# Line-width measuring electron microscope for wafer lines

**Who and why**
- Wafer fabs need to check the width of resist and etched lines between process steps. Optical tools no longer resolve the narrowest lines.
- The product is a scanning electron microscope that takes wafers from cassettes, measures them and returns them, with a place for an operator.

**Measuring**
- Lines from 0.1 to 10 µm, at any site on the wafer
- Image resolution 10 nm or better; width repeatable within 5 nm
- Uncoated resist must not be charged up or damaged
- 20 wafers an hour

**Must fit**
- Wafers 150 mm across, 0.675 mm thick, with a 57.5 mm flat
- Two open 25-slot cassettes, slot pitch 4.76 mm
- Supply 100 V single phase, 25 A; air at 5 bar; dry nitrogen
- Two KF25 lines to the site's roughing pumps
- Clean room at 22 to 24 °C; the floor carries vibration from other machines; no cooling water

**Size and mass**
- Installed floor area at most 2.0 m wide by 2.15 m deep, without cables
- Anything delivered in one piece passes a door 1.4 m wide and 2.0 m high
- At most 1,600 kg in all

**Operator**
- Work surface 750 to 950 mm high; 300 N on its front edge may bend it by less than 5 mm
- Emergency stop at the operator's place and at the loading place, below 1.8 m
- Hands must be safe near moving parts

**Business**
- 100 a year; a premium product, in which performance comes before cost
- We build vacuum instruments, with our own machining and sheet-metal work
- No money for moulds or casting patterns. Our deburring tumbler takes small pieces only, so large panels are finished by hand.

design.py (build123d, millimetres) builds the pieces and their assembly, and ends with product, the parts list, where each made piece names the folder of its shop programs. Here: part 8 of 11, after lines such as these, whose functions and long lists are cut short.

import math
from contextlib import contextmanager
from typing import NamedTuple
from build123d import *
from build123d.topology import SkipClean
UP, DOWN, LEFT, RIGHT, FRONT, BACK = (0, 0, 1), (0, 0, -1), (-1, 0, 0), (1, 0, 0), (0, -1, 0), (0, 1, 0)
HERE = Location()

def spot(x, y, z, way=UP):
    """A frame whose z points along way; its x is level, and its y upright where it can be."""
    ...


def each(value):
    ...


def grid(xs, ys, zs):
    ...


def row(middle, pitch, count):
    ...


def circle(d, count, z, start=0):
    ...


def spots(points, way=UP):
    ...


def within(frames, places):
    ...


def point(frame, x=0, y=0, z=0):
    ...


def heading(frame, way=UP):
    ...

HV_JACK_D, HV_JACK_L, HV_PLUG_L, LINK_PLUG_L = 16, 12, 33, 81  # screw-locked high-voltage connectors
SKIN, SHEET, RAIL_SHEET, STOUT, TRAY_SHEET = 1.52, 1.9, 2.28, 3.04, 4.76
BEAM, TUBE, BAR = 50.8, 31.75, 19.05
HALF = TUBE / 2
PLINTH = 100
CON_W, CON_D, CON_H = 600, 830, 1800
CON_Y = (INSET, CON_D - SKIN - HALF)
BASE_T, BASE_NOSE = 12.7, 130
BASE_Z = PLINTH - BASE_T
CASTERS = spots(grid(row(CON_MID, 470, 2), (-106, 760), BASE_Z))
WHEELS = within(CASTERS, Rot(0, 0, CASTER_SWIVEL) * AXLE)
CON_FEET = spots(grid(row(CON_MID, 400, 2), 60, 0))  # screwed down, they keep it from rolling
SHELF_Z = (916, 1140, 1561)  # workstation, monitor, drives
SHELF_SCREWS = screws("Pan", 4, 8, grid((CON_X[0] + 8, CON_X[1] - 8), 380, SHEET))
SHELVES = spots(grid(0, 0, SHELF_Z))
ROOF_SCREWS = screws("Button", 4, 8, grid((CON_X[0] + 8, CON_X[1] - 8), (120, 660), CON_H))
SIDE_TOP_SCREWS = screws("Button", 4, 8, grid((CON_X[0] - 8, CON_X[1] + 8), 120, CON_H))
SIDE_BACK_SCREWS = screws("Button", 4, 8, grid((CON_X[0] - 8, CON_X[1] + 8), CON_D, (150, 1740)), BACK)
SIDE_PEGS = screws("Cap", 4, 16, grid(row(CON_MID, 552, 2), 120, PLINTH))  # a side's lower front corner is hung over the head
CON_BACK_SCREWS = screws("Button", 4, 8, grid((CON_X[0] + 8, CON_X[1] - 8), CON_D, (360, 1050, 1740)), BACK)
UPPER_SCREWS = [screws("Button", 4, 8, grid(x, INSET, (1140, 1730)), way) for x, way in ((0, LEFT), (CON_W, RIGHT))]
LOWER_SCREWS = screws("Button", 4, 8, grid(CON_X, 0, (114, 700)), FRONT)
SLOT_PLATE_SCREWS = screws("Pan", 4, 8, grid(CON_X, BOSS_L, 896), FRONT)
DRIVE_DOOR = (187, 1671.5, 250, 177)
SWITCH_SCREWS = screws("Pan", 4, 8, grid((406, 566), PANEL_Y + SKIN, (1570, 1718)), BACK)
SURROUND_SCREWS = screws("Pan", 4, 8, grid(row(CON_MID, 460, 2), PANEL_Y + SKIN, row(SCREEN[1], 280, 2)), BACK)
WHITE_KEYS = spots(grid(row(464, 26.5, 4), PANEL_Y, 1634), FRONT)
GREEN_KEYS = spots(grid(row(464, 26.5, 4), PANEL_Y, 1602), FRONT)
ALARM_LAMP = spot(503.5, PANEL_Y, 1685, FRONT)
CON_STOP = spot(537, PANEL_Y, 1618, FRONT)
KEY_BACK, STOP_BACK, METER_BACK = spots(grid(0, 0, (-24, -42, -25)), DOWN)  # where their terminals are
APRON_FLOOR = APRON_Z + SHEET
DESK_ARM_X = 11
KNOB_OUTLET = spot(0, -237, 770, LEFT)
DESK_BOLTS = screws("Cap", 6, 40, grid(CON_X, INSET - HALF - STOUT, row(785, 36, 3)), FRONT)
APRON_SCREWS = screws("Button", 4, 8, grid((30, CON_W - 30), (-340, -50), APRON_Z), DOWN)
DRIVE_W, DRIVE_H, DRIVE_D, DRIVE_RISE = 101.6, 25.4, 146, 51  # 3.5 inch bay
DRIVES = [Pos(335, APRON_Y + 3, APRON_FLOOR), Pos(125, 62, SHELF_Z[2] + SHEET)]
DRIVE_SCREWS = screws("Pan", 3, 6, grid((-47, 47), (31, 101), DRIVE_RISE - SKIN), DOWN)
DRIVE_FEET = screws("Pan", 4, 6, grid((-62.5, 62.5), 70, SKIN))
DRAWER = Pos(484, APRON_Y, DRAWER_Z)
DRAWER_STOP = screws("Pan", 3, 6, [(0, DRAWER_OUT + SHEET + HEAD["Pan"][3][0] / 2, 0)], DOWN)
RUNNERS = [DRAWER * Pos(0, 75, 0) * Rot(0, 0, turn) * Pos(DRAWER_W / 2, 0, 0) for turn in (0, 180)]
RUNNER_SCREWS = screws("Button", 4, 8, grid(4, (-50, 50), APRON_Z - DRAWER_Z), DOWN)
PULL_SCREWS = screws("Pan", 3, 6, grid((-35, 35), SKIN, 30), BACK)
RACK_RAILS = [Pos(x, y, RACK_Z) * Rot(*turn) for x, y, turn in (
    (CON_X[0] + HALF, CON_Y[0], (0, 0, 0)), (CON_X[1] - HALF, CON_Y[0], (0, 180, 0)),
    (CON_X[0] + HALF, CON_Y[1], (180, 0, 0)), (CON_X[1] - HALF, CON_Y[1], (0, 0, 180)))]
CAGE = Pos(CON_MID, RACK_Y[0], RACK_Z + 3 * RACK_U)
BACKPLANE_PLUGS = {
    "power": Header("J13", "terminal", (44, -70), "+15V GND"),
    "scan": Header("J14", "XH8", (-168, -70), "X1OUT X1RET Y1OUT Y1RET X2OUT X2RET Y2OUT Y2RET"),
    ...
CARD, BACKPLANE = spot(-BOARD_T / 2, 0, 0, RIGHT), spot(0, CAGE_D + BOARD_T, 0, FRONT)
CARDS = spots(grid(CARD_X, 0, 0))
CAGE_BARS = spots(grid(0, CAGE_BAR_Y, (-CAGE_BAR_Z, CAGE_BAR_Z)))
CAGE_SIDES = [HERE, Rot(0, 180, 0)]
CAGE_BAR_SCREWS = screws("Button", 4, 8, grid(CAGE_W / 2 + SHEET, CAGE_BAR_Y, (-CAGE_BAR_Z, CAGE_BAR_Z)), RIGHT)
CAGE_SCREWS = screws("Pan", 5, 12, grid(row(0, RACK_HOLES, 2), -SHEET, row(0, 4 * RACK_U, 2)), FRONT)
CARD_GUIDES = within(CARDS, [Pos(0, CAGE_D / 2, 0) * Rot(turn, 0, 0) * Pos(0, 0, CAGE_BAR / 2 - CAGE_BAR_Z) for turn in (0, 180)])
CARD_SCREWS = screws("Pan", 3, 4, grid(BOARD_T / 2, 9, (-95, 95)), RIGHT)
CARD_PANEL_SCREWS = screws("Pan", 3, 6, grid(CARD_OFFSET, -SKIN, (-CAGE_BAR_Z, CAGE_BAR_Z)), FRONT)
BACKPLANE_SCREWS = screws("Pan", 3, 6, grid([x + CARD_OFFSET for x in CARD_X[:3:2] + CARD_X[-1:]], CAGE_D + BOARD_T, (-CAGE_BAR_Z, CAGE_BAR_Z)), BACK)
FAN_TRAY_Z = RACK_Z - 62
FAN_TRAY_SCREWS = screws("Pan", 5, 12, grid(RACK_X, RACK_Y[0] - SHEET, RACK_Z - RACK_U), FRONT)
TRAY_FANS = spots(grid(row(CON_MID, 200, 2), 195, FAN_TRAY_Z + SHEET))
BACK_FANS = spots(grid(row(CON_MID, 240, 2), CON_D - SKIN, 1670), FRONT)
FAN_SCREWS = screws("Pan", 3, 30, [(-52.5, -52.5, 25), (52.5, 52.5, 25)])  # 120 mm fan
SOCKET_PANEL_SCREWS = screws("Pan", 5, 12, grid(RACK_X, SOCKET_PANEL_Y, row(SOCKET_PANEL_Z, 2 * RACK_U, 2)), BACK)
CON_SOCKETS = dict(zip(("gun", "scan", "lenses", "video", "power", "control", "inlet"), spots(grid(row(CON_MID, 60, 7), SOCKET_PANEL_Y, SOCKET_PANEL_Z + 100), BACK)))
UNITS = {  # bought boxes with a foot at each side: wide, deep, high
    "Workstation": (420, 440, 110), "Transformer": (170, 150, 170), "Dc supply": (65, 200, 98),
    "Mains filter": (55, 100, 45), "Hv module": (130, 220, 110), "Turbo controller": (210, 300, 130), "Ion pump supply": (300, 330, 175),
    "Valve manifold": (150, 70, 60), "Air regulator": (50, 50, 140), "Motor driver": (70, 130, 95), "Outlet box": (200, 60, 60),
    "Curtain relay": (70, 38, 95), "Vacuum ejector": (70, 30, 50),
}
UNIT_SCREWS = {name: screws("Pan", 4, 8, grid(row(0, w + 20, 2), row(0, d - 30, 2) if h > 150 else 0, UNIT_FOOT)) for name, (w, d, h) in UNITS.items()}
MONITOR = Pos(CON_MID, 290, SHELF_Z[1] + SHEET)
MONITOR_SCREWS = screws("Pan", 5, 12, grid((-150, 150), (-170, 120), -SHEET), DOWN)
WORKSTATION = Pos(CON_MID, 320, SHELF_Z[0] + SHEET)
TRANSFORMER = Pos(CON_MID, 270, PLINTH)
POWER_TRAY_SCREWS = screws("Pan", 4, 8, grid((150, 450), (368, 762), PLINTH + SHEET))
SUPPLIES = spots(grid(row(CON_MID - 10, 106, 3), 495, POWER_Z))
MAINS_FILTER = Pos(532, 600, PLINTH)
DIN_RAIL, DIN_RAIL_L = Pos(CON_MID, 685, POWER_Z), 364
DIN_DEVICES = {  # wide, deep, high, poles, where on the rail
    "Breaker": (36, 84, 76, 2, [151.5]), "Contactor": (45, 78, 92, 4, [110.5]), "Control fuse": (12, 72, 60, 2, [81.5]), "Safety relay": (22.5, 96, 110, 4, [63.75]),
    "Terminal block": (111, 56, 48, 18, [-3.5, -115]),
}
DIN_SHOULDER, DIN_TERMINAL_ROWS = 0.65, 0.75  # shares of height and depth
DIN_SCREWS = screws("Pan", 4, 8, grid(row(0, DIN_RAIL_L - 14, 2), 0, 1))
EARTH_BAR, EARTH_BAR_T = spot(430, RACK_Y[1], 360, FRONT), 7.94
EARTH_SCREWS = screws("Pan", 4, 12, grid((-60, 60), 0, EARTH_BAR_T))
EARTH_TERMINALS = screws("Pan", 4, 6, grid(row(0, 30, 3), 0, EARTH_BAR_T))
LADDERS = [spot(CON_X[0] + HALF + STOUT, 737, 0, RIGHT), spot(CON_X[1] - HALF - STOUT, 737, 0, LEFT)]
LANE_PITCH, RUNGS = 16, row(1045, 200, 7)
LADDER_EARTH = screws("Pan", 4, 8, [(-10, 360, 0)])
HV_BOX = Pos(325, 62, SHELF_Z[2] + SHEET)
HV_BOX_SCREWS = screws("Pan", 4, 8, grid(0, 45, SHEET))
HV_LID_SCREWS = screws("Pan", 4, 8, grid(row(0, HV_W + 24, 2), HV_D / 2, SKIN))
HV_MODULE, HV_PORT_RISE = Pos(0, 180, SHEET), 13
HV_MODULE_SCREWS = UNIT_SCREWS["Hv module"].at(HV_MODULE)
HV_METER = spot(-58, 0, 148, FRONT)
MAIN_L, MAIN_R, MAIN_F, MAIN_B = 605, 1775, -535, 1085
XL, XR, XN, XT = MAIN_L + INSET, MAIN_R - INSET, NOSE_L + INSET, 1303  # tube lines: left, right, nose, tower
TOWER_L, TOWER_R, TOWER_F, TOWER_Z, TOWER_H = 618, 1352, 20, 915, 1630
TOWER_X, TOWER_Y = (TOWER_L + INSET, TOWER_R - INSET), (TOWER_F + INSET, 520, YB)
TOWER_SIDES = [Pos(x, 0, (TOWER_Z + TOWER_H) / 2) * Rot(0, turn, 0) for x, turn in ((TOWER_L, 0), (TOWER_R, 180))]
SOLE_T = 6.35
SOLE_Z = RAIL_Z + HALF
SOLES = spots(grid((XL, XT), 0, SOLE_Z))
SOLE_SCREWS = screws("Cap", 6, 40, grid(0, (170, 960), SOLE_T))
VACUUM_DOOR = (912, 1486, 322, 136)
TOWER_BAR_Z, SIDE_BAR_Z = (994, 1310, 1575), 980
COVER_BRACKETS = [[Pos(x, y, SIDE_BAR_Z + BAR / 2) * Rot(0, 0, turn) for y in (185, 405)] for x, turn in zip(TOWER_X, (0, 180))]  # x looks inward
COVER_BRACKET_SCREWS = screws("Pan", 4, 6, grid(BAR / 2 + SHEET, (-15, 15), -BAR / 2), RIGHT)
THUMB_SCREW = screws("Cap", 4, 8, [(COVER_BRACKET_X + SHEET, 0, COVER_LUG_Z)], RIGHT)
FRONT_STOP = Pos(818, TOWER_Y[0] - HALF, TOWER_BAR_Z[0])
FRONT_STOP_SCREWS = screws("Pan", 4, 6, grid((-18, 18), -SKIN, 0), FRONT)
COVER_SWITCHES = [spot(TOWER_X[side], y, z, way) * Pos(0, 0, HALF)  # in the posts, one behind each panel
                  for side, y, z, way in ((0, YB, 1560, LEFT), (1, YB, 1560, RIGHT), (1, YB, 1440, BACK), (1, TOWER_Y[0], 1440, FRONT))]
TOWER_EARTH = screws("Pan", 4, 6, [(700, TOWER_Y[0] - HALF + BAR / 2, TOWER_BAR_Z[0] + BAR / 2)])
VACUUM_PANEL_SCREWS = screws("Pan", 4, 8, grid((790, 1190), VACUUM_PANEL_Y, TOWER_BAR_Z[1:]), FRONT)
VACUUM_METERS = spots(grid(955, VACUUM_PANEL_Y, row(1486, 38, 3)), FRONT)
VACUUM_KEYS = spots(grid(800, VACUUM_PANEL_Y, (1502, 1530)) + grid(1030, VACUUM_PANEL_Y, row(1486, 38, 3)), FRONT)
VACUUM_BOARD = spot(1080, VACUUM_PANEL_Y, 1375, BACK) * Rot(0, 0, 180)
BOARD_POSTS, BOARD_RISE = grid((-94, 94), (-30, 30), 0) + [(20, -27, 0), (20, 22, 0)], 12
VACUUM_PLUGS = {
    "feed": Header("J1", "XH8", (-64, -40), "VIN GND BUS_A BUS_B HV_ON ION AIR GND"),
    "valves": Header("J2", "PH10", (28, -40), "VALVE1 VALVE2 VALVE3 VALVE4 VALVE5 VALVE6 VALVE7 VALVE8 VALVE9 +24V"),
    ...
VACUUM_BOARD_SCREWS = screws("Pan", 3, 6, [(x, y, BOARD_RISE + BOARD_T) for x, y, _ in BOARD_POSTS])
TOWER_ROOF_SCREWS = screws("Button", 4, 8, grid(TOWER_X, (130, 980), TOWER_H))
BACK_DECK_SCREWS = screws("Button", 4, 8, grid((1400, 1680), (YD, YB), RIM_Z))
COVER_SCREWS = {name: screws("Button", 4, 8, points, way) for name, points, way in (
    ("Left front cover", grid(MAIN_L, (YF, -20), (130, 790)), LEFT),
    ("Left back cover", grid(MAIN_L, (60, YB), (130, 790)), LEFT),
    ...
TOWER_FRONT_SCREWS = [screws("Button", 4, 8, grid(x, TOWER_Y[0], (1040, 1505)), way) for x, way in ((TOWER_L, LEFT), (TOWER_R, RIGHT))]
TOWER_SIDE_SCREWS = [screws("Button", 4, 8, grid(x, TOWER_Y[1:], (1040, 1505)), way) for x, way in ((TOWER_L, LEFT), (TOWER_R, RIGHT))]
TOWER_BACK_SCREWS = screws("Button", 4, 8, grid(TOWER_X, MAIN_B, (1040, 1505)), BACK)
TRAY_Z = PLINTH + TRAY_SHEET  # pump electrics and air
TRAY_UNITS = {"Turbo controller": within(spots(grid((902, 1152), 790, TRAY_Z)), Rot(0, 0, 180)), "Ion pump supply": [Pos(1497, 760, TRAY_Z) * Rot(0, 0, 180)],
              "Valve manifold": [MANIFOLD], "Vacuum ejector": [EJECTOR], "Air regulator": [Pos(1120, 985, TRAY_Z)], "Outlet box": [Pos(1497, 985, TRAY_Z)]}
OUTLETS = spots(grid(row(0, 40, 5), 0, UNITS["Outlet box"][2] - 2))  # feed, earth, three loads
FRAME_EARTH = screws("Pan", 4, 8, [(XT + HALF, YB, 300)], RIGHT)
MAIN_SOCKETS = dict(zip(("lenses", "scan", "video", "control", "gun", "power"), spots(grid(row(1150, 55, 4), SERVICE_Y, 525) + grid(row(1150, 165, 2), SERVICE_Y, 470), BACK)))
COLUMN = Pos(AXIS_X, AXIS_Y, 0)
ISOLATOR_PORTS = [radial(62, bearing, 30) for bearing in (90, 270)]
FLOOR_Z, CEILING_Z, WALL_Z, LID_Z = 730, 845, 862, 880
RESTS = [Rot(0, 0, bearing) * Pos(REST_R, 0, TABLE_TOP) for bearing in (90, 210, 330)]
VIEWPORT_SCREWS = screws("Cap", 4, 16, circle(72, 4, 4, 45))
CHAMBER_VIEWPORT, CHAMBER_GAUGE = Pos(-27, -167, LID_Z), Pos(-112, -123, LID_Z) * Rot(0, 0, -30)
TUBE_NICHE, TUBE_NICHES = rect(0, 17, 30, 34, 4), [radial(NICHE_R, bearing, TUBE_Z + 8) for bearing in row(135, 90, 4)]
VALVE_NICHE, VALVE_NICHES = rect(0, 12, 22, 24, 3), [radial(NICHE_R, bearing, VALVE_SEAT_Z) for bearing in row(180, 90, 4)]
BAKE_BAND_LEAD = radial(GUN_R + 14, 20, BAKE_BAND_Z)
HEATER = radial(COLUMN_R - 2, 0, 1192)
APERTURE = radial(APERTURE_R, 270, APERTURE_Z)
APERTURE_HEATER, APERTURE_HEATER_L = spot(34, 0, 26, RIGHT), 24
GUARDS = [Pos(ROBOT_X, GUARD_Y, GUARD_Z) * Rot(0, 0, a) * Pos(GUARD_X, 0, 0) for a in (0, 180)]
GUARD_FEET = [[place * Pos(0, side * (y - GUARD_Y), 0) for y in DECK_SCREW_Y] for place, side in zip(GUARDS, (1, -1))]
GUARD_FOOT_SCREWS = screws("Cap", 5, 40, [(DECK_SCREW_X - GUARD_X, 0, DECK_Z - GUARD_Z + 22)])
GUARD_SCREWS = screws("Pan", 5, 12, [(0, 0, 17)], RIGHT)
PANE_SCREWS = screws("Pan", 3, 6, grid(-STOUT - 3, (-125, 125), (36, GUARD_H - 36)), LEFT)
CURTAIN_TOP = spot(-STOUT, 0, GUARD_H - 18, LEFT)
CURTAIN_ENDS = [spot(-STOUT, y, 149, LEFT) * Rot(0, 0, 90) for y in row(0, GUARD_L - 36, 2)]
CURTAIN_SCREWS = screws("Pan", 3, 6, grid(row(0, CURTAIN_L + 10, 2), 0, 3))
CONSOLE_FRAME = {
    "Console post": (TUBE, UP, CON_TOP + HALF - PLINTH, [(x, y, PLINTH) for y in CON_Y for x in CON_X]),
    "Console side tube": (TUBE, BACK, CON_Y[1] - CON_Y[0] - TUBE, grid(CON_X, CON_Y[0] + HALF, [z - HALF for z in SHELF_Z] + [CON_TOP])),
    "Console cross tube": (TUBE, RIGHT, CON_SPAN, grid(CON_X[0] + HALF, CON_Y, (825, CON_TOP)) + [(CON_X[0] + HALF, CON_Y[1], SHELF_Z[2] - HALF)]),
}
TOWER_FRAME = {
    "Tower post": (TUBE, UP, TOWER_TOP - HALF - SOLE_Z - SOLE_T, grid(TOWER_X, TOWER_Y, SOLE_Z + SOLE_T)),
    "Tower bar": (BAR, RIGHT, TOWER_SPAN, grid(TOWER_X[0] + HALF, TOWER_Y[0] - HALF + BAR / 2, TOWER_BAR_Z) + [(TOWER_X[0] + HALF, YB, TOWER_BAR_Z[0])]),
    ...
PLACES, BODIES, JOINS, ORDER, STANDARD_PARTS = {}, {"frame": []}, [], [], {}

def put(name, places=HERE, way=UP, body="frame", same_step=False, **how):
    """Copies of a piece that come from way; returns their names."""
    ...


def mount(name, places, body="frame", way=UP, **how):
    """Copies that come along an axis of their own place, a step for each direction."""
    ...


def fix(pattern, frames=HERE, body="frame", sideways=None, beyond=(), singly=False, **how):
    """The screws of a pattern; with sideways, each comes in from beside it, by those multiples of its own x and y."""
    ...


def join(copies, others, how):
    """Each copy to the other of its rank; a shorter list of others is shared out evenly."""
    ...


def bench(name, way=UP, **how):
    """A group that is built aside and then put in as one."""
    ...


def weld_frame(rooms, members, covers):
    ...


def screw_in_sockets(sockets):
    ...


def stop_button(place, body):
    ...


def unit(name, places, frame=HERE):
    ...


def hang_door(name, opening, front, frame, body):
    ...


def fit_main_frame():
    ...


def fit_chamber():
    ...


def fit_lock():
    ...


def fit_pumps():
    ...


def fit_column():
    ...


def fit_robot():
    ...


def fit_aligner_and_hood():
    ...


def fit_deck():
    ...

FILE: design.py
def fit_tower():
    with bench("tower frame", path=[[0, 0, 10], [0, -45, 0], [0, 0, 800]]):
        soles = put("Tower sole", SOLES)
        rooms = {copy: [[s.position.X - 15, s.position.X + BEAM - 15], [TOWER_F, MAIN_B], [SOLE_Z, SOLE_Z + SOLE_T]] for copy, s in zip(soles, SOLES)}
        weld_frame(rooms, TOWER_FRAME, [*TOWER_FRONT_SCREWS, *TOWER_SIDE_SCREWS, TOWER_BACK_SCREWS])
    fix(SOLE_SCREWS, SOLES, singly=True)
    fix(TOWER_EARTH)
    mount("Cover switch", COVER_SWITCHES)
    for side in COVER_BRACKETS:
        put("Cover bracket", side)
        fix(COVER_BRACKET_SCREWS, side, singly=True, travel=40)
    put("Front stop", FRONT_STOP, FRONT)
    fix(FRONT_STOP_SCREWS, FRONT_STOP)
    with bench("vacuum panel", FRONT):
        panel = put("Vacuum panel")
        join(mount("Standoff", within(VACUUM_BOARD, spots(BOARD_POSTS))), panel, "press")
        mount("Vacuum board", VACUUM_BOARD * Pos(0, 0, BOARD_RISE))
        fix(VACUUM_BOARD_SCREWS, VACUUM_BOARD)
        join(mount("Panel meter", VACUUM_METERS), panel, "snap")
        join(mount("Black key", VACUUM_KEYS), panel, "snap")
    fix(VACUUM_PANEL_SCREWS)
    put("Tower back", way=BACK)
    fix(TOWER_BACK_SCREWS)
    for k, (name, way) in enumerate((("left tower side", LEFT), ("right tower side", RIGHT))):
        with bench(name, way):
            panel = put("Tower side", TOWER_SIDES[k], way)
            join(mount("Cover lug", COVER_BRACKETS[k], way=RIGHT), panel, "weld")
        fix(TOWER_SIDE_SCREWS[k])
        for place in THUMB_SCREW.at(COVER_BRACKETS[k]).places:
            put("Thumb screw", place, path=[heading(place, (0, 0, 45)), [0, 0, TOWER_H - SIDE_BAR_Z]])
    put("Tower roof")
    fix(TOWER_ROOF_SCREWS)
    with bench("tower front", path=[[0, -56, 0], [0, 0, 750]]):
        hang_door("Vacuum door", VACUUM_DOOR, put("Tower front"), Pos(0, TOWER_F, 0), "vacuum door")
    for pattern in TOWER_FRONT_SCREWS:
        fix(pattern)


def fit_covers():
    put("Back deck")
    fix(BACK_DECK_SCREWS)
    for name, pattern in COVER_SCREWS.items():
        put(name, way=heading(pattern.places[0]))
    for pattern in COVER_SCREWS.values():
        fix(pattern)


def fit_guards():
    for name, place, feet, end in zip(("Right guard", "Left guard"), GUARDS, GUARD_FEET, CURTAIN_ENDS):
        put("Guard foot", feet)
        fix(GUARD_FOOT_SCREWS, feet)
        with bench(name.lower(), heading(place, RIGHT)):
            put("Guard frame", place)
            put("Guard pane", place, heading(place, LEFT))
            fix(PANE_SCREWS, place)
            mount("Light curtain", within(place, [CURTAIN_TOP, end]))
            fix(CURTAIN_SCREWS.at([CURTAIN_TOP, end]), place)
        fix(GUARD_SCREWS, feet)


def fit_card_cage():
    with bench("card cage", FRONT):
        bars = put("Cage bar", within(CAGE, CAGE_BARS))
        for side, way in zip(CAGE_SIDES, (RIGHT, LEFT)):
            put("Cage side", CAGE * side, way)
            fix(CAGE_BAR_SCREWS, CAGE * side)
        join(mount("Card guide", within(CAGE, CARD_GUIDES), travel=20), bars[:2], "press")
        put("Backplane", CAGE * BACKPLANE, BACK)
        fix(BACKPLANE_SCREWS, CAGE)
    fix(CAGE_SCREWS, CAGE)
    for k, place in enumerate(within(CAGE, CARDS)):
        with bench(f"card {k + 1}", FRONT):
            put("Card panel", place)
            put(("Scan board", "Lens board", "Image board")[k // 2], place * CARD, RIGHT)
            fix(CARD_SCREWS, place)
        fix(CARD_PANEL_SCREWS, place)


def fit_disk_drive(name, place, **how):
    with bench(name.lower(), **how):
        put("Drive bracket", place)
        put(name, place)
        fix(DRIVE_SCREWS, place)
    fix(DRIVE_FEET, place)


def fit_console_inside():
    rooms = {put("Console base")[0]: [[0, CON_W], [-BASE_NOSE, CON_D], [BASE_Z, PLINTH]]}
    weld_frame(rooms, CONSOLE_FRAME, [*UPPER_SCREWS, LOWER_SCREWS])
    for place, post in zip(RACK_RAILS, [copy for copy in rooms if "post" in copy]):
        join(mount("Rack rail", place, way=RIGHT, travel=20), post, "weld")
    tubes = [copy for copy in rooms if "side tube" in copy]
    join(tubes, join(mount("Cable ladder", LADDERS), "Console base-1", "weld"), "weld")
    fix(LADDER_EARTH, LADDERS[1])
    for k, place in enumerate(CASTERS):
        put("Caster fork", place, DOWN)
        put("Caster wheel", WHEELS[k], body=f"wheel {k + 1}", same_step=True)
    mount("Foot nut", within(CON_FEET, spot(0, 0, BASE_Z, DOWN)))
    put("Levelling foot", CON_FEET, DOWN)
    fix(SIDE_PEGS)
    unit("Transformer", TRANSFORMER)
    put("Power tray")
    fix(POWER_TRAY_SCREWS)
    unit("Dc supply", SUPPLIES)
    unit("Mains filter", MAINS_FILTER)
    rail = put("Din rail", DIN_RAIL)
    fix(DIN_SCREWS, DIN_RAIL)
    for name, (*_, xs) in DIN_DEVICES.items():
        join(put(name, within(DIN_RAIL, spots(grid(xs, 0, 0)))), rail, "snap")
    with bench("socket panel", BACK):
        put("Socket panel")
        screw_in_sockets(CON_SOCKETS)
        mount("Earth bar", EARTH_BAR)
        fix(EARTH_SCREWS, EARTH_BAR)
        fix(EARTH_TERMINALS, EARTH_BAR)
    fix(SOCKET_PANEL_SCREWS)
    with bench("fan tray", FRONT):
        put("Fan tray")
        put("Fan", TRAY_FANS)
        fix(FAN_SCREWS, TRAY_FANS)
    fix(FAN_TRAY_SCREWS)
    fit_card_cage()
    put("Shelf", SHELVES, path=[[0, 0, 20], [-620, 0, 0]])
    fix(SHELF_SCREWS, SHELVES)
    put("Monitor", MONITOR, FRONT)
    fix(MONITOR_SCREWS, MONITOR, travel=60)
    put("Workstation", WORKSTATION, FRONT)
    fix(UNIT_SCREWS["Workstation"], WORKSTATION)
    fit_disk_drive("Optical drive", DRIVES[1], way=FRONT)
    put("Hv chassis", HV_BOX)
    fix(HV_BOX_SCREWS, HV_BOX)
    put("Hv module", HV_BOX * HV_MODULE)
    fix(HV_MODULE_SCREWS, HV_BOX)
    join(mount("Panel meter", HV_BOX * HV_METER), "Hv chassis-1", "snap")


def fit_console_skin():
    put("Lower front", way=FRONT)
    with bench("desk", FRONT):
        top = put("Desk top")
        rim = join(put("Desk rim", way=DOWN), top, "weld")
        arms = put("Left desk arm", way=DOWN) + put("Right desk arm", way=DOWN)
        join(arms, top, "weld")
        join(arms, rim, "weld")
        join(mount("Grommet", KNOB_OUTLET * Pos(0, 0, -DESK_ARM_X), travel=10), arms[0], "snap")
    fix(DESK_BOLTS)
    with bench("apron", DOWN, travel=150):
        put("Desk apron")
        fit_disk_drive("Floppy drive", DRIVES[0], way=BACK)
        put("Drawer runner", RUNNERS)
        fix(RUNNER_SCREWS, RUNNERS)
        with bench("drawer", BACK):
            put("Drawer tray", DRAWER, body="drawer")
            fix(DRAWER_STOP, DRAWER, "drawer")
        put("Drawer front", DRAWER, FRONT, "drawer")
        put("Drawer pull", DRAWER, FRONT, "drawer")
        fix(PULL_SCREWS, DRAWER, "drawer")
    fix(APRON_SCREWS)
    fix(LOWER_SCREWS)
    put("Slot plate", way=FRONT)
    fix(SLOT_PLATE_SCREWS)
    with bench("console back", BACK):
        put("Console back")
        mount("Fan", BACK_FANS)
        fix(FAN_SCREWS, BACK_FANS)
    fix(CON_BACK_SCREWS)
    with bench("upper front", FRONT):
        front = put("Upper front")
        studs = [spot(p.position.X, 0, p.position.Z, FRONT) for p in SWITCH_SCREWS.places + SURROUND_SCREWS.places]
        join(put("Front boss", studs, BACK), front, "weld")
        hang_door("Drive door", DRIVE_DOOR, front, HERE, "drive door")
        pane = join(put("Screen filter", way=BACK), front, "glue")
        join(put("Screen gasket", way=BACK), pane, "glue")
        put("Monitor surround", way=BACK)
        fix(SURROUND_SCREWS)
        panel = put("Switch panel", way=BACK)
        fix(SWITCH_SCREWS)
        for name, places in (("White key", WHITE_KEYS), ("Green key", GREEN_KEYS), ("Alarm lamp", ALARM_LAMP)):
            join(mount(name, places), panel, "snap")
        stop_button(CON_STOP, "console stop button")
    for pattern in UPPER_SCREWS:
        fix(pattern)
    put("Hv lid", HV_BOX)
    fix(HV_LID_SCREWS, HV_BOX)
    put("Console left side", path=[[0, 0, 6], [-60, 0, 0]])
    put("Console right side", path=[[0, 0, 6], [60, 0, 0]])
    fix(SIDE_TOP_SCREWS)
    fix(SIDE_BACK_SCREWS)
    put("Console roof")
    fix(ROOF_SCREWS)


def lay_out():
    fit_main_frame()
    fit_chamber()
    fit_lock()
    fit_pumps()
    fit_column()
    fit_robot()
    fit_aligner_and_hood()
    fit_deck()
    fit_guards()
    fit_tower()
    fit_covers()
    with bench("display unit", FRONT, travel=1700):
        fit_console_inside()
        fit_console_skin()
    mount("Link plug", [CON_SOCKETS["gun"], MAIN_SOCKETS["gun"]])


# ---------------------------------------------------------------- cables and hoses

PLUG_L = {"M23": 64, "C13": 44, "M12": 40, "D-sub": 34, "push-pull": 34, "M8": 30, "BNC": 28, "spade": 12, "fork": 11, "ring": 11, "pluggable": 10, "ferrule": 5}
NET_COLOURS = {"L": "brown", "N": "blue", "PE": "green-yellow", "GND": "black", "0VM": "black", "+24VM": "red", "+24V": "red", "+15V": "red", "+5V": "red"}
CORE_COLOURS = ("white", "orange", "yellow", "green", "violet", "grey", "pink", "brown", "blue")
MAINS, GUN_CABLE, GUN_AMPS = "L N PE", "0.5 silicone 10 kV", [2.4, 2.4, 0.01]
LENS_AMPS, MAIN_AMPS = [1, 1, 0.1, 0.1] * 2, 12
SOCKET_NETS = {"gun": "HEATER1 HEATER2 SUPPRESSOR EXTRACTOR LOOP1 LOOP2", "power": MAINS, "inlet": MAINS, "control": "+24VM +24VM 0VM 0VM +24V GND BUS_A BUS_B HV_ON STOP2 STOP3",
               **{use: BACKPLANE_PLUGS[use].nets for use in ("scan", "lenses", "video")}}
CONSOLE_OPEN, MAIN_OPEN = "@upper front", "@vacuum panel"  # the steps after which each unit is wired
SERVICE_LOOP = 45  # lets an end be drawn out of its hole
LOOMS = []


class Loom:
    """A harness. Its ends and holds are named as they are met, and an end without nets gives out its pins in turn."""

    def __init__(self, name, after=MAIN_OPEN, **how):
        self.sheet = {"name": name, "after": after, "ends": {}, "holds": {}, "runs": [], "wires": [], "cables": []}
        self.names, self.taken, self.how = {}, {}, how
        LOOMS.append(self.sheet)

    def name(self, station):
        key = tuple(station["at"])
        if key not in self.names:
            is_end = "out" in station or station.get("by") == "strip"
            self.names[key] = f"{'X' if is_end else 'h'}{len(self.names) + 1}"
            unsaid = ("nets", "at", "out") if "board" in station else ("nets",)
            self.sheet["ends" if is_end else "holds"][self.names[key]] = {word: value for word, value in station.items() if word not in unsaid}
        return self.names[key]

    def run(self, *way, straight=20, slack=0, **how):
        """Ends, holds and points in turn. A free length that isn't given is taped off, with a straight stretch at each end."""
        via, line, start = [], [], 0
        for station in way:
            if isinstance(station, int):
                via[start] = station
            elif not isinstance(station, dict):
                via.append(list(station))
                line.append(Vector(*station))
            else:
                at, out = Vector(*station["at"]), Vector(*station.get("exit", station.get("out", (0, 0, 0))))
                at += out * PLUG_L.get(station.get("by", "-").split()[0], 0)
                line += [at + out * straight, at]
                if via and not via[start]:
                    via[start] = slack + math.ceil(1.01 * sum((b - a).length for a, b in zip(line, line[1:])))
                via += [self.name(station), 0]
                line, start = [at, at + out * straight], len(via) - 1
        self.sheet["runs"].append({"via": via[:-1], **self.how, **how})
        return self

    def pin(self, end, net):
        taken = self.taken.setdefault(self.name(end), [])
        pins = [k for k, own in enumerate(end["nets"].split(), 1) if own == net] if "nets" in end else [len(taken) + 1]
        taken.append(min(pins, key=taken.count))
        return str(taken[-1])

    def cores(self, a, b, nets):
        for k, net in enumerate(nets.split(), len(self.sheet["wires"])):
            first, last = net.split(">")[0], net.split(">")[-1]
            yield net, self.pin(a, first), self.pin(b, last), NET_COLOURS.get(first, CORE_COLOURS[k % len(CORE_COLOURS)])

    def wires(self, a, b, nets, size, amps):
        self.sheet["wires"] += [[net, f"{self.name(a)}.{first}", f"{self.name(b)}.{last}", f"{size} {colour}", amps * (net != "PE")]
                                for net, first, last, colour in self.cores(a, b, nets)]
        return self

    def cable(self, a, b, nets, kind, amps):
        """The last of amps holds for the rest of the cores."""
        cores = [[*core, each(amps)[:k + 1][-1] * (core[0] != "PE")] for k, core in enumerate(self.cores(a, b, nets))]
        self.sheet["cables"].append({"kind": f"{len(cores)}x{kind} cable", "from": self.name(a), "to": self.name(b), "cores": cores})
        return self

    def jacket(self, end, strip, kind):
        """As far as the strip, the wires that start at that end are the cores of one cable."""
        own, cores = f"{self.name(end)}.", []
        for wire in self.sheet["wires"]:
            net, start, _, size, amps = wire
            if start.startswith(own):
                cores.append([net, start.removeprefix(own), str(len(cores) + 1), size.split()[-1], amps])
                wire[1] = f"{self.name(strip)}.{len(cores)}"
        self.sheet["cables"].append({"kind": kind.format(len(cores)), "from": self.name(end), "to": self.name(strip), "cores": cores})


def terminal(copy, by, place, nets=None, **more):
    return {"on": copy, "by": by, "at": point(place), "out": heading(place), **({"nets": nets} if nets else {}), **more}


def plug(copy, by, place, nets=None, **more):
    return terminal(copy, by, place, nets, row=heading(place, RIGHT), **more)


def lead(copy, place, nets=None, **more):
    return plug(copy, "lead", place, nets, **more)


def inline(trunk, branch, copy, place, nets):
    """A plug pair between two harnesses; the branch leaves along the place's z, and gets its housing after threading."""
    a, b = ({"on": copy, "by": f"JST SM {len(nets.split())}", "at": point(place), "out": heading(place, way), "row": heading(place, RIGHT), "nets": nets} for way in (DOWN, UP))
    return a, b | {"mates": f"{trunk.sheet['name']}.{trunk.name(a)}", "fitted_in_place": True}


def header(board, frame, plug, z):
    return {"board": board, "ref": plug.ref, "nets": plug.nets, "at": point(frame, *plug.at, z), "out": heading(frame, UP if z > 0 else DOWN)}


def backplane_plug(name):
    return header("Backplane-1", CAGE * BACKPLANE, BACKPLANE_PLUGS[name], -12)


def vacuum_plug(name):
    return header("Vacuum board-1", VACUUM_BOARD, VACUUM_PLUGS[name], BOARD_RISE + 12)


def socket_copy(place):
    return next(f"{name}-{k}" for name in ("Panel socket", "Power socket", "Hv socket") for k, own in enumerate(PLACES[name], 1) if own is place)

def socket_back(sockets, use):
    place, count = sockets[use] * spot(0, 0, -18, DOWN), len(SOCKET_NETS[use].split())
    return terminal(socket_copy(sockets[use]), "mould" if use == "gun" else "solder", place, SOCKET_NETS[use], pins={str(k): point(place, *at) for k, at in enumerate(circle(13, count, 0), 1)})


def socket_front(sockets, use):
    if use == "gun":
        return terminal(f"Link plug-{1 + (sockets is MAIN_SOCKETS)}", "mould", sockets[use] * Pos(0, 0, LINK_PLUG_L), SOCKET_NETS[use])
    return terminal(socket_copy(sockets[use]), f"M23 {len(SOCKET_NETS[use].split())}", sockets[use] * Pos(0, 0, 17), SOCKET_NETS[use], keyed="coded insert")


def hv_plug(copy):
    return terminal(f"Hv plug-{copy}", "mould", PLACES["Hv plug"][copy - 1] * Pos(0, 0, HV_PLUG_L))


def ring(copy, screw, out):
    """A ring terminal under a screw's head."""
    return {"on": copy, "by": "ring M4", "at": point(screw), "out": list(out), "row": heading(screw)}


def tie(copy, at, along):
    return {"tie": copy, "at": list(at), "along": list(along)}


def tape(copy, at, along):
    return {"by": "tape", "on": copy, "at": list(at), "along": list(along)}


def breakout(at, along):
    return {"at": list(at), "along": list(along)}


def jacket_end(at, along):
    return {"by": "strip", **breakout(at, along)}


def ladder(side, lane, first, last, d):
    """The ties of a bundle that goes up one of a cable ladder's four lanes, from one rung to another."""
    x, y, _ = point(LADDERS[side], z=d / 2 + 0.3)
    return [tie(f"Cable ladder-{side + 1}", (x, row(y, LANE_PITCH, 4)[lane], z), UP) for z in RUNGS[first:last + 1]]


def unit_socket(name, place, x=0, z=0):
    w, d, h = UNITS[name]
    return place * spot(x, d / 2 - 2, h / 2 + z, BACK)


def rail_terminals(name, side, first, nets, copy=1, by="ferrule"):
    """Neighbouring terminals of a rail device, from the first on; side is -1 for its front row and 1 for its back row."""
    wide, deep, high, poles, xs = DIN_DEVICES[name]
    x = row(xs[copy - 1], wide / poles, poles)[first] + (len(nets.split()) - 1) * wide / poles / 2
    return plug(f"{name}-{copy}", by, DIN_RAIL * Pos(x, side * DIN_TERMINAL_ROWS * deep / 2, DIN_SHOULDER * high), nets, pitch=round(wide / poles, 2))


def mains_group(side, group, by="ferrule"):
    return rail_terminals("Terminal block", side, 3 * group, MAINS, 1, by)


def dc_group(side, group):
    return rail_terminals("Terminal block", side, 3 * group, "+24V GND", 2)


def supply_terminals(k, nets):
    return plug(f"Dc supply-{k + 1}", "ferrule", unit_socket("Dc supply", SUPPLIES[k], 0, 8 if nets == MAINS else 30), nets, pitch=9.5)


def workstation_port(by, x, z):
    return plug("Workstation-1", by, unit_socket("Workstation", WORKSTATION, x, z), keyed="numbered sleeve")


def jumpers(name, after, keys, nets, detours=None):
    """The common nets go from each key to the next; detours gives the points of a jumper that can't go straight."""
    loom, ends = Loom(name, after), [plug(key, "solder", place * KEY_BACK * Pos(0, 4.5, 0), nets, pitch=3) for key, place in keys]
    for k, (a, b) in enumerate(zip(ends, ends[1:])):
        loom.run(a, *(detours or {}).get(k, ()), b, straight=7).wires(a, b, nets, "AWG26", 0.16)


def console_mains():
    def link(name, a, *way, nets="L N", size="6 mm2", amps=21):
        return Loom(name, CONSOLE_OPEN).run(a, *way, straight=30).wires(a, way[-1], nets, size, amps)

    inlet, earths = socket_back(CON_SOCKETS, "inlet"), [ring("Earth bar-1", place, UP) for place in EARTH_TERMINALS.at(EARTH_BAR).places]
    line, load = (plug("Mains filter-1", "screw", MAINS_FILTER * Pos(0, y, UNITS["Mains filter"][2]), pitch=18) for y in (38, -38))
    breaker, contactor, fuse = ({side: rail_terminals(name, side, first, "L N", by="screw") for side in (-1, 1)} for name, first in (("Breaker", 0), ("Contactor", 2), ("Control fuse", 0)))
    relay, feed = rail_terminals("Safety relay", 1, 2, "L N"), mains_group(-1, 5, "screw")
    link("Mains inlet", inlet, (500, 690, 290), (530, 640, 220), line).run(inlet, (475, 715, 370), (462, 745, 425), earths[2], straight=25).wires(inlet, earths[2], "PE", "6 mm2", 0)
    link("Filter to breaker", load, (515, 580, 225), (465, 635, 232), breaker[-1])
    link("Breaker to contactor", breaker[1], (454, 735, 235), (420, 735, 240), contactor[1]).run(contactor[1], (405, 690, 250), fuse[-1], straight=30).wires(contactor[1], fuse[-1], "L N", "6 mm2", 0.1)
    link("Fuse to relay", fuse[1], (385, 735, 215), relay, size="1.5 mm2", amps=0.1)
    link("Contactor to terminals", contactor[-1], (410, 650, 255), (355, 655, 255), feed).run(feed, (345, 690, 300), (390, 735, 425), earths[0], straight=25).wires(feed, earths[0], "PE", "6 mm2", 0)
    link("Frame earth", earths[1], (450, 745, 440), (520, 745, 425), ring("Cable ladder-2", LADDER_EARTH.at(LADDERS[1]).places[0], UP), nets="PE")
    for k, (group, way) in enumerate(((0, [(225, 645, 195)]), (2, [(291, 640, 190)]), (4, [(335, 635, 190), (365, 615, 178)]))):
        start, end = mains_group(-1, group), supply_terminals(k, MAINS)
        Loom(f"Supply {k + 1} mains", CONSOLE_OPEN).run(start, *way, end, straight=14).wires(start, end, MAINS, "1 mm2", 3.5)

    def cord(name, a, *way, kind="1", amps=4):
        Loom(name, CONSOLE_OPEN).run(a, *way, straight=35).cable(a, way[-1], MAINS, kind, amps)

    glands = [plug("Transformer-1", "screw", TRANSFORMER * Pos(x, 60, UNITS["Transformer"][2])) for x in row(0, 45, 3)]
    cord("Transformer feed", mains_group(-1, 1), (270, 650, 260), (262, 500, 330), (255, 360, 345), glands[0])
    cord("Workstation cord", glands[1], (330, 380, 345), (500, 660, 350), (540, 710, 395), *ladder(1, 0, 0, 2, 6.3), (535, 722, 920), (490, 690, 955), workstation_port("C13", 170, -25), amps=2.5)
    cord("Monitor cord", glands[2], (380, 380, 335), (510, 670, 325), (540, 728, 390), *ladder(1, 1, 0, 3, 6.3), (535, 725, 1150), (450, 660, 1200),
         plug("Monitor-1", "C13", MONITOR * spot(110, 220, 60, BACK)), amps=1.5)
    cord("Main unit feed", mains_group(1, 2), (300, 690, 250), (350, 685, 300), socket_back(CON_SOCKETS, "power"), kind="1.5", amps=MAIN_AMPS)


def console_dc():
    source, feed = supply_terminals(0, "+24V GND"), dc_group(-1, 2)
    Loom("24 V feed", CONSOLE_OPEN).run(source, (180, 655, 200), feed, straight=15).wires(source, feed, "+24V GND", "2.5 mm2", 5)
    source, cards = supply_terminals(1, "+15V GND"), backplane_plug("power")
    Loom("15 V feed", CONSOLE_OPEN).run(source, (295, 620, 250), (335, 420, 470), cards, cover="twisted").wires(source, cards, "+15V GND", "1.5 mm2", 4)

    fans = [plug(f"Fan-{k}", "lead", place * Pos(-52.5, 52.5, 25)) for k, place in enumerate(TRAY_FANS, 1)]
    fans += [plug(f"Fan-{k}", "lead", place * Pos(52.5, -52.5, 25)) for k, place in enumerate(BACK_FANS, 3)]
    feed, fork = dc_group(-1, 0), tape("Fan tray-1", (250, 277.2, FAN_TRAY_Z + 10), RIGHT)
    loom = Loom("Cage fans", CONSOLE_OPEN, cover="ties").run(feed, (135, 600, 240), (170, 300, 365), fork, (330, 280, 400), fans[1], straight=12).run(fork, (200, 280, 400), fans[0], straight=12)
    for fan in fans[:2]:
        loom.wires(feed, fan, "+24V GND", "AWG22", 0.17)
    feed, fork = dc_group(1, 0), tape("Console cross tube-5", (180, CON_Y[1] - HALF - 2.2, SHELF_Z[2] - HALF), RIGHT)
    loom = Loom("Back fans", CONSOLE_OPEN, cover="ties").run(feed, (60, 745, 330), *ladder(0, 2, 0, 5, 3.8), (80, 785, 1535), fork, (225, 780, 1575), fans[2], straight=12)
    loom.run(fork, tape("Console cross tube-5", (420, CON_Y[1] - HALF - 2.2, SHELF_Z[2] - HALF), RIGHT), (465, 780, 1575), fans[3], straight=12)
    for fan in fans[2:]:
        loom.wires(feed, fan, "+24V GND", "AWG22", 0.17)


def console_control():
    """Motor and control supply, bus and stop loop to the main unit; the HV module; the stop switch and the start key."""
    socket, motors, board, module_feed = socket_back(CON_SOCKETS, "control"), supply_terminals(2, "+24VM +24VM 0VM 0VM"), dc_group(1, 5), dc_group(1, 4)
    relay, bus = rail_terminals("Safety relay", -1, 0, "STOP1 STOP3 START1 START2"), workstation_port("D-sub 9", 100, -25) | {"nets": "BUS_A BUS_B BUS_A BUS_B"}
    module = plug("Hv module-1", "M12 5", unit_socket("Hv module", HV_BOX * HV_MODULE, 40, HV_PORT_RISE))
    stop_switch, start = plug("Stop switch-2", "screw", CON_STOP * STOP_BACK, pitch=8), plug("Green key-4", "solder", GREEN_KEYS[3] * KEY_BACK, pitch=4)
    ties, foot = ladder(1, 3, 0, 5, 8.6), breakout((420, 690, 335), UP)
    shelf = [tape("Shelf-3", (490, y, SHELF_Z[2] + SHEET + 4), FRONT) for y in (620, 180)]
    loom = Loom("Control", CONSOLE_OPEN, cover="ties").run(socket, (420, 700, 305), foot, (470, 715, 385), (535, 760, 395), *ties, (520, 740, 1570), *shelf, (530, 110, 1605), stop_switch)
    loom.run(shelf[1], (505, 90, 1595), start).run(shelf[0], (400, 500, 1625), module, straight=40).run(ties[2], (525, 755, 935), (430, 680, 955), bus, straight=40)
    loom.run(motors, (400, 620, 250), (420, 680, 295), foot, straight=14).run(relay, (385, 660, 275), (418, 685, 305), foot)
    loom.run(board, (260, 700, 255), (400, 690, 285), foot).run(module_feed, (245, 695, 262), (400, 685, 290), foot)
    loom.cable(motors, socket, "+24VM +24VM 0VM 0VM", "1", 6).wires(board, socket, "+24V GND", "0.75 mm2", 1.5).cable(module_feed, module, "+24V GND", "0.25", 1.7)
    loom.wires(relay, stop_switch, "STOP1", "AWG22", 0.05).wires(stop_switch, socket, "STOP2", "AWG22", 0.05).wires(socket, relay, "STOP3", "AWG22", 0.05)
    loom.cable(relay, start, "START1 START2", "0.14", 0.05).wires(socket, module, "HV_ON", "AWG22", 0.01)
    loom.cable(bus, socket, "BUS_A BUS_B", "0.14 screened", 0.02).cable(bus, module, "BUS_A BUS_B", "0.14 screened", 0.02)

    relay, coil = rail_terminals("Safety relay", 1, 0, "A1 A2"), rail_terminals("Contactor", 1, 0, "A1 A2")
    Loom("Contactor coil", CONSOLE_OPEN).run(relay, (380, 742, 222), coil, straight=14).wires(relay, coil, "A1 A2", "0.75 mm2", 0.2)

    port, strip, fork = workstation_port("D-sub 25", 100, 25), jacket_end((470, 110, 1625), FRONT), breakout((470, 85, 1625), FRONT)
    keys = [("Alarm lamp-1", ALARM_LAMP)] + [(f"White key-{k}", WHITE_KEYS[k - 1]) for k in (4, 3, 2, 1)] + [(f"Green key-{k}", GREEN_KEYS[k - 1]) for k in (1, 2, 3)]
    shelf = [tape("Shelf-3", (470, y, SHELF_Z[2] + SHEET + 3.5), FRONT) for y in (620, 400, 200)]
    loom = Loom("Switch panel", CONSOLE_OPEN).run(port, (480, 720, 985), (540, 745, 1000), *ladder(1, 2, 3, 5, 6.4), (500, 730, 1575), *shelf, (470, 175, 1570), (470, 135, 1621), strip, fork)
    for k, (key, place) in enumerate(keys):
        end = plug(key, "solder", place * KEY_BACK, pitch=4)
        loom.run(fork, (470, 65, 1625), end, straight=14).wires(port, end, f"LIGHT{k} KEY{k}" if k else "ALARM +24V", "AWG26", 0.02 if k else 0.16)
    loom.jacket(port, strip, "{}x0.14 cable")
    jumpers("Switch panel common", CONSOLE_OPEN, keys, "+24V")


def console_signals():
    def line(name, a, *way, nets, kind, amps):
        Loom(name, CONSOLE_OPEN).run(a, *way, straight=45).cable(a, way[-1], nets, f"{kind} screened", amps)

    for use, amps in (("scan", 0.2), ("lenses", LENS_AMPS), ("video", 0.2)):
        line(f"Cage {use}", backplane_plug(use), socket_back(CON_SOCKETS, use), nets=SOCKET_NETS[use], kind="0.25", amps=amps)
    line("Host bus", backplane_plug("host"), (185, 400, 558), (100, 560, 540), (60, 705, 570), *ladder(0, 0, 1, 2, 7), (70, 722, 930), (180, 690, 960), workstation_port("D-sub 37", -80, -25),
         nets=BACKPLANE_PLUGS["host"].nets, kind="0.08", amps=0.01)
    line("Monitor video", workstation_port("D-sub 15", 10, 25), (310, 700, 1030), (310, 745, 1130), (305, 680, 1205), plug("Monitor-1", "D-sub 15", MONITOR * spot(0, 220, 60, BACK)),
         nets="RED GREEN BLUE GND GND GND HSYNC VSYNC", kind="0.08", amps=0.02)
    floppy, optical = (place * spot(0, DRIVE_D, DRIVE_RISE + DRIVE_H / 2, BACK) for place in DRIVES)
    line("Floppy drive", workstation_port("D-sub 15", 10, -25), (310, 720, 950), (310, 755, 880), (320, 620, 790), (335, 60, 770), tape("Desk apron-1", (335, -90, APRON_FLOOR + 3.2), FRONT),
         plug("Floppy drive-1", "JST PH 14", floppy), nets="+5V GND INDEX SELECT MOTOR DIR STEP WDATA WGATE TRACK0 PROTECT RDATA SIDE CHANGE", kind="0.08", amps=0.4)
    line("Optical drive", workstation_port("D-sub 25", -80, 25), (150, 700, 1010), (70, 728, 1120), *ladder(0, 1, 4, 5, 7), (75, 735, 1540), (120, 690, 1580),
         tape("Shelf-3", (125, 560, SHELF_Z[2] + SHEET + 3.6), FRONT), (125, 400, 1580), plug("Optical drive-1", "D-sub 25", optical),
         nets="+5V +5V +5V GND GND GND DB0 DB1 DB2 DB3 DB4 DB5 DB6 DB7 DBP ATN BSY ACK RST MSG SEL CD REQ IO", kind="0.08", amps=[0.4] * 6 + [0.03])
    gun = terminal("Hv module-1", "lead", unit_socket("Hv module", HV_BOX * HV_MODULE, -40, HV_PORT_RISE))
    line("Gun supply", socket_back(CON_SOCKETS, "gun"), (100, 680, 350), (65, 745, 520), *ladder(0, 3, 1, 5, 8), (90, 765, 1560), (250, 600, 1630), gun, nets=SOCKET_NETS["gun"], kind=GUN_CABLE, amps=GUN_AMPS)
    output = plug("Hv module-1", "JST XH 3", HV_BOX * HV_MODULE * spot(-40, -UNITS["Hv module"][1] / 2, 90, FRONT))
    meter = plug("Panel meter-4", "JST XH 3", HV_BOX * HV_METER * METER_BACK)
    Loom("Hv meter", CONSOLE_OPEN).run(output, meter, straight=15).wires(output, meter, "+5V GND BEAM", "AWG24", 0.2)


def link_cables():
    """They lie on the floor behind the two units."""
    kinds = {"gun": (f"{GUN_CABLE} screened", GUN_AMPS), "power": ("1.5", MAIN_AMPS), "control": ("0.75 screened", [6] * 4 + [1.5] * 2 + [0.05])}
    for k, use in enumerate(("control", "power", "video", "lenses", "scan", "gun")):
        a, b = (socket_front(sockets, use) for sockets in (CON_SOCKETS, MAIN_SOCKETS))
        (x, _, _), (far, _, z), y = a["at"], b["at"], 1200 + 25 * k
        loom = Loom(f"Link {use}", "@display unit").run(a, (x + 10, 1000, 200), (x + 80, y - 80, 12), (780, y + 40, 12), (far - 130, y + 90, 40), (far, 1290, z - 130), b, straight=70)
        loom.cable(a, b, SOCKET_NETS[use], *kinds.get(use, ("0.5 screened", 1)))
    inlet, wall = socket_front(CON_SOCKETS, "inlet"), {"by": "open", "at": [540, 1130, 12], "out": FRONT}
    Loom("Mains cord", "@display unit").run(inlet, (510, 980, 200), (535, 1020, 40), wall, straight=50).cable(inlet, wall, MAINS, "4", 21)


def main_mains():
    feed, earth, *outlets = (TRAY_UNITS["Outlet box"][0] * place for place in OUTLETS)
    inlet, feed = socket_back(MAIN_SOCKETS, "power"), plug("Outlet box-1", "screw", feed)
    Loom("Outlet box feed").run(inlet, (1270, 970, 440), (1400, 980, 280), feed, straight=40).cable(inlet, feed, MAINS, "1.5", MAIN_AMPS)
    earth, stud = plug("Outlet box-1", "screw", earth), ring("Main post-8", FRAME_EARTH.places[0], DOWN)
    Loom("Main frame earth").run(earth, (1420, 1030, 235), (1340, 1045, 235), stud).wires(earth, stud, "PE", "2.5 mm2", 0)
    low, high = (TRAY_Z + UNITS[name][2] + 3.5 for name in ("Turbo controller", "Ion pump supply"))
    loads = [("Turbo controller", 0, 70, [(1470, 975, 290), tape("Turbo controller-2", (1150, 900, low), LEFT), (900, 890, 242), tape("Turbo controller-1", (832, 700, low), FRONT), (832, 560, low)]),
             ("Turbo controller", 1, 70, [(1510, 920, 310), (1280, 870, 290), (1130, 860, 242), tape("Turbo controller-2", (1082, 700, low), FRONT), (1082, 560, low)]),
             ("Ion pump supply", 0, -120, [(1590, 965, 280), tape("Ion pump supply-1", (1617, 870, high), FRONT), tape("Ion pump supply-1", (1617, 650, high), FRONT), (1617, 510, high)])]
    for outlet, (name, k, x, way) in zip(outlets, loads):
        a, b = plug("Outlet box-1", "C13", outlet), plug(f"{name}-{k + 1}", "C13", unit_socket(name, TRAY_UNITS[name][k], x))
        Loom(f"{name} {k + 1} cord").run(a, *way, b, straight=35).cable(a, b, MAINS, "1", 3.5 if name == "Turbo controller" else 5)
    outlet = plug("Ion pump supply-1", "C13", unit_socket("Ion pump supply", TRAY_UNITS["Ion pump supply"][0], -80, 40))
    heater = terminal("Bake heater-1", "lead", COLUMN * HEATER * Pos(0, 0, 34))
    loom = Loom("Bake heater").run(heater, (1130, 280, 1160), (1290, 490, 1130), tie("Tower post-5", (TOWER_X[1], 501, 1060), DOWN), (1290, 490, 1010), (1265, 470, 860), (1330, 530, 740),
                                   tie("Main post-7", (XT + 19, 570, 600), DOWN), (1400, 500, 400), (1570, 490, 260), outlet)
    loom.cable(heater, outlet, MAINS, "0.75 white silicone", 1.5)
    outlet = plug("Ion pump supply-1", "C13", unit_socket("Ion pump supply", TRAY_UNITS["Ion pump supply"][0], -40, 45))
    band = terminal("Bake band-1", "lead", COLUMN * BAKE_BAND_LEAD)
    loom = Loom("Bake band").run(band, (1160, 345, 1385), (1295, 485, 1310), tie("Tower post-5", (TOWER_X[1] + 8, 501, 1230), DOWN), tie("Tower post-5", (TOWER_X[1] + 8, 501, 1080), DOWN),
                                 (1292, 480, 1010), (1268, 455, 860), (1338, 530, 740), tie("Main post-7", (XT + 19, 562, 630), DOWN), (1395, 490, 410), (1530, 480, 270), outlet)
    loom.cable(band, outlet, MAINS, "0.75 white silicone", 2.5)
    heater = terminal("Aperture heater-1", "BNC", COLUMN * APERTURE * APERTURE_HEATER * Pos(0, 0, APERTURE_HEATER_L))
    outlet = plug("Ion pump supply-1", "M8 3", unit_socket("Ion pump supply", TRAY_UNITS["Ion pump supply"][0], 80, 40))
    loom = Loom("Aperture heater").run(heater, (1185, 165, 1040), (1212, 175, 910), tape("Chamber lid-1", (1215, 270, LID_Z + 2.6), BACK), (1225, 420, 886), (1268, 490, 840), (1303, 535, 730),
                                       tie("Main post-7", (XT, 570 - HALF - 2.6, 600), DOWN), (1320, 520, 380), (1410, 510, 250), outlet, straight=30)
    loom.cable(heater, outlet, "WARM WARM_RET", "0.25 screened", 0.4)
    lid = ring("Viewport ring-2", VIEWPORT_SCREWS.at(COLUMN * CHAMBER_VIEWPORT).places[2], LEFT)
    tower = ring("Tower bar-1", TOWER_EARTH.places[0], RIGHT)
    Loom("Chamber earth").run(tower, (810, 52, 1030), (880, 34, 1010), (900, 40, 920), lid).wires(tower, lid, "PE", "1.5 mm2", 0)
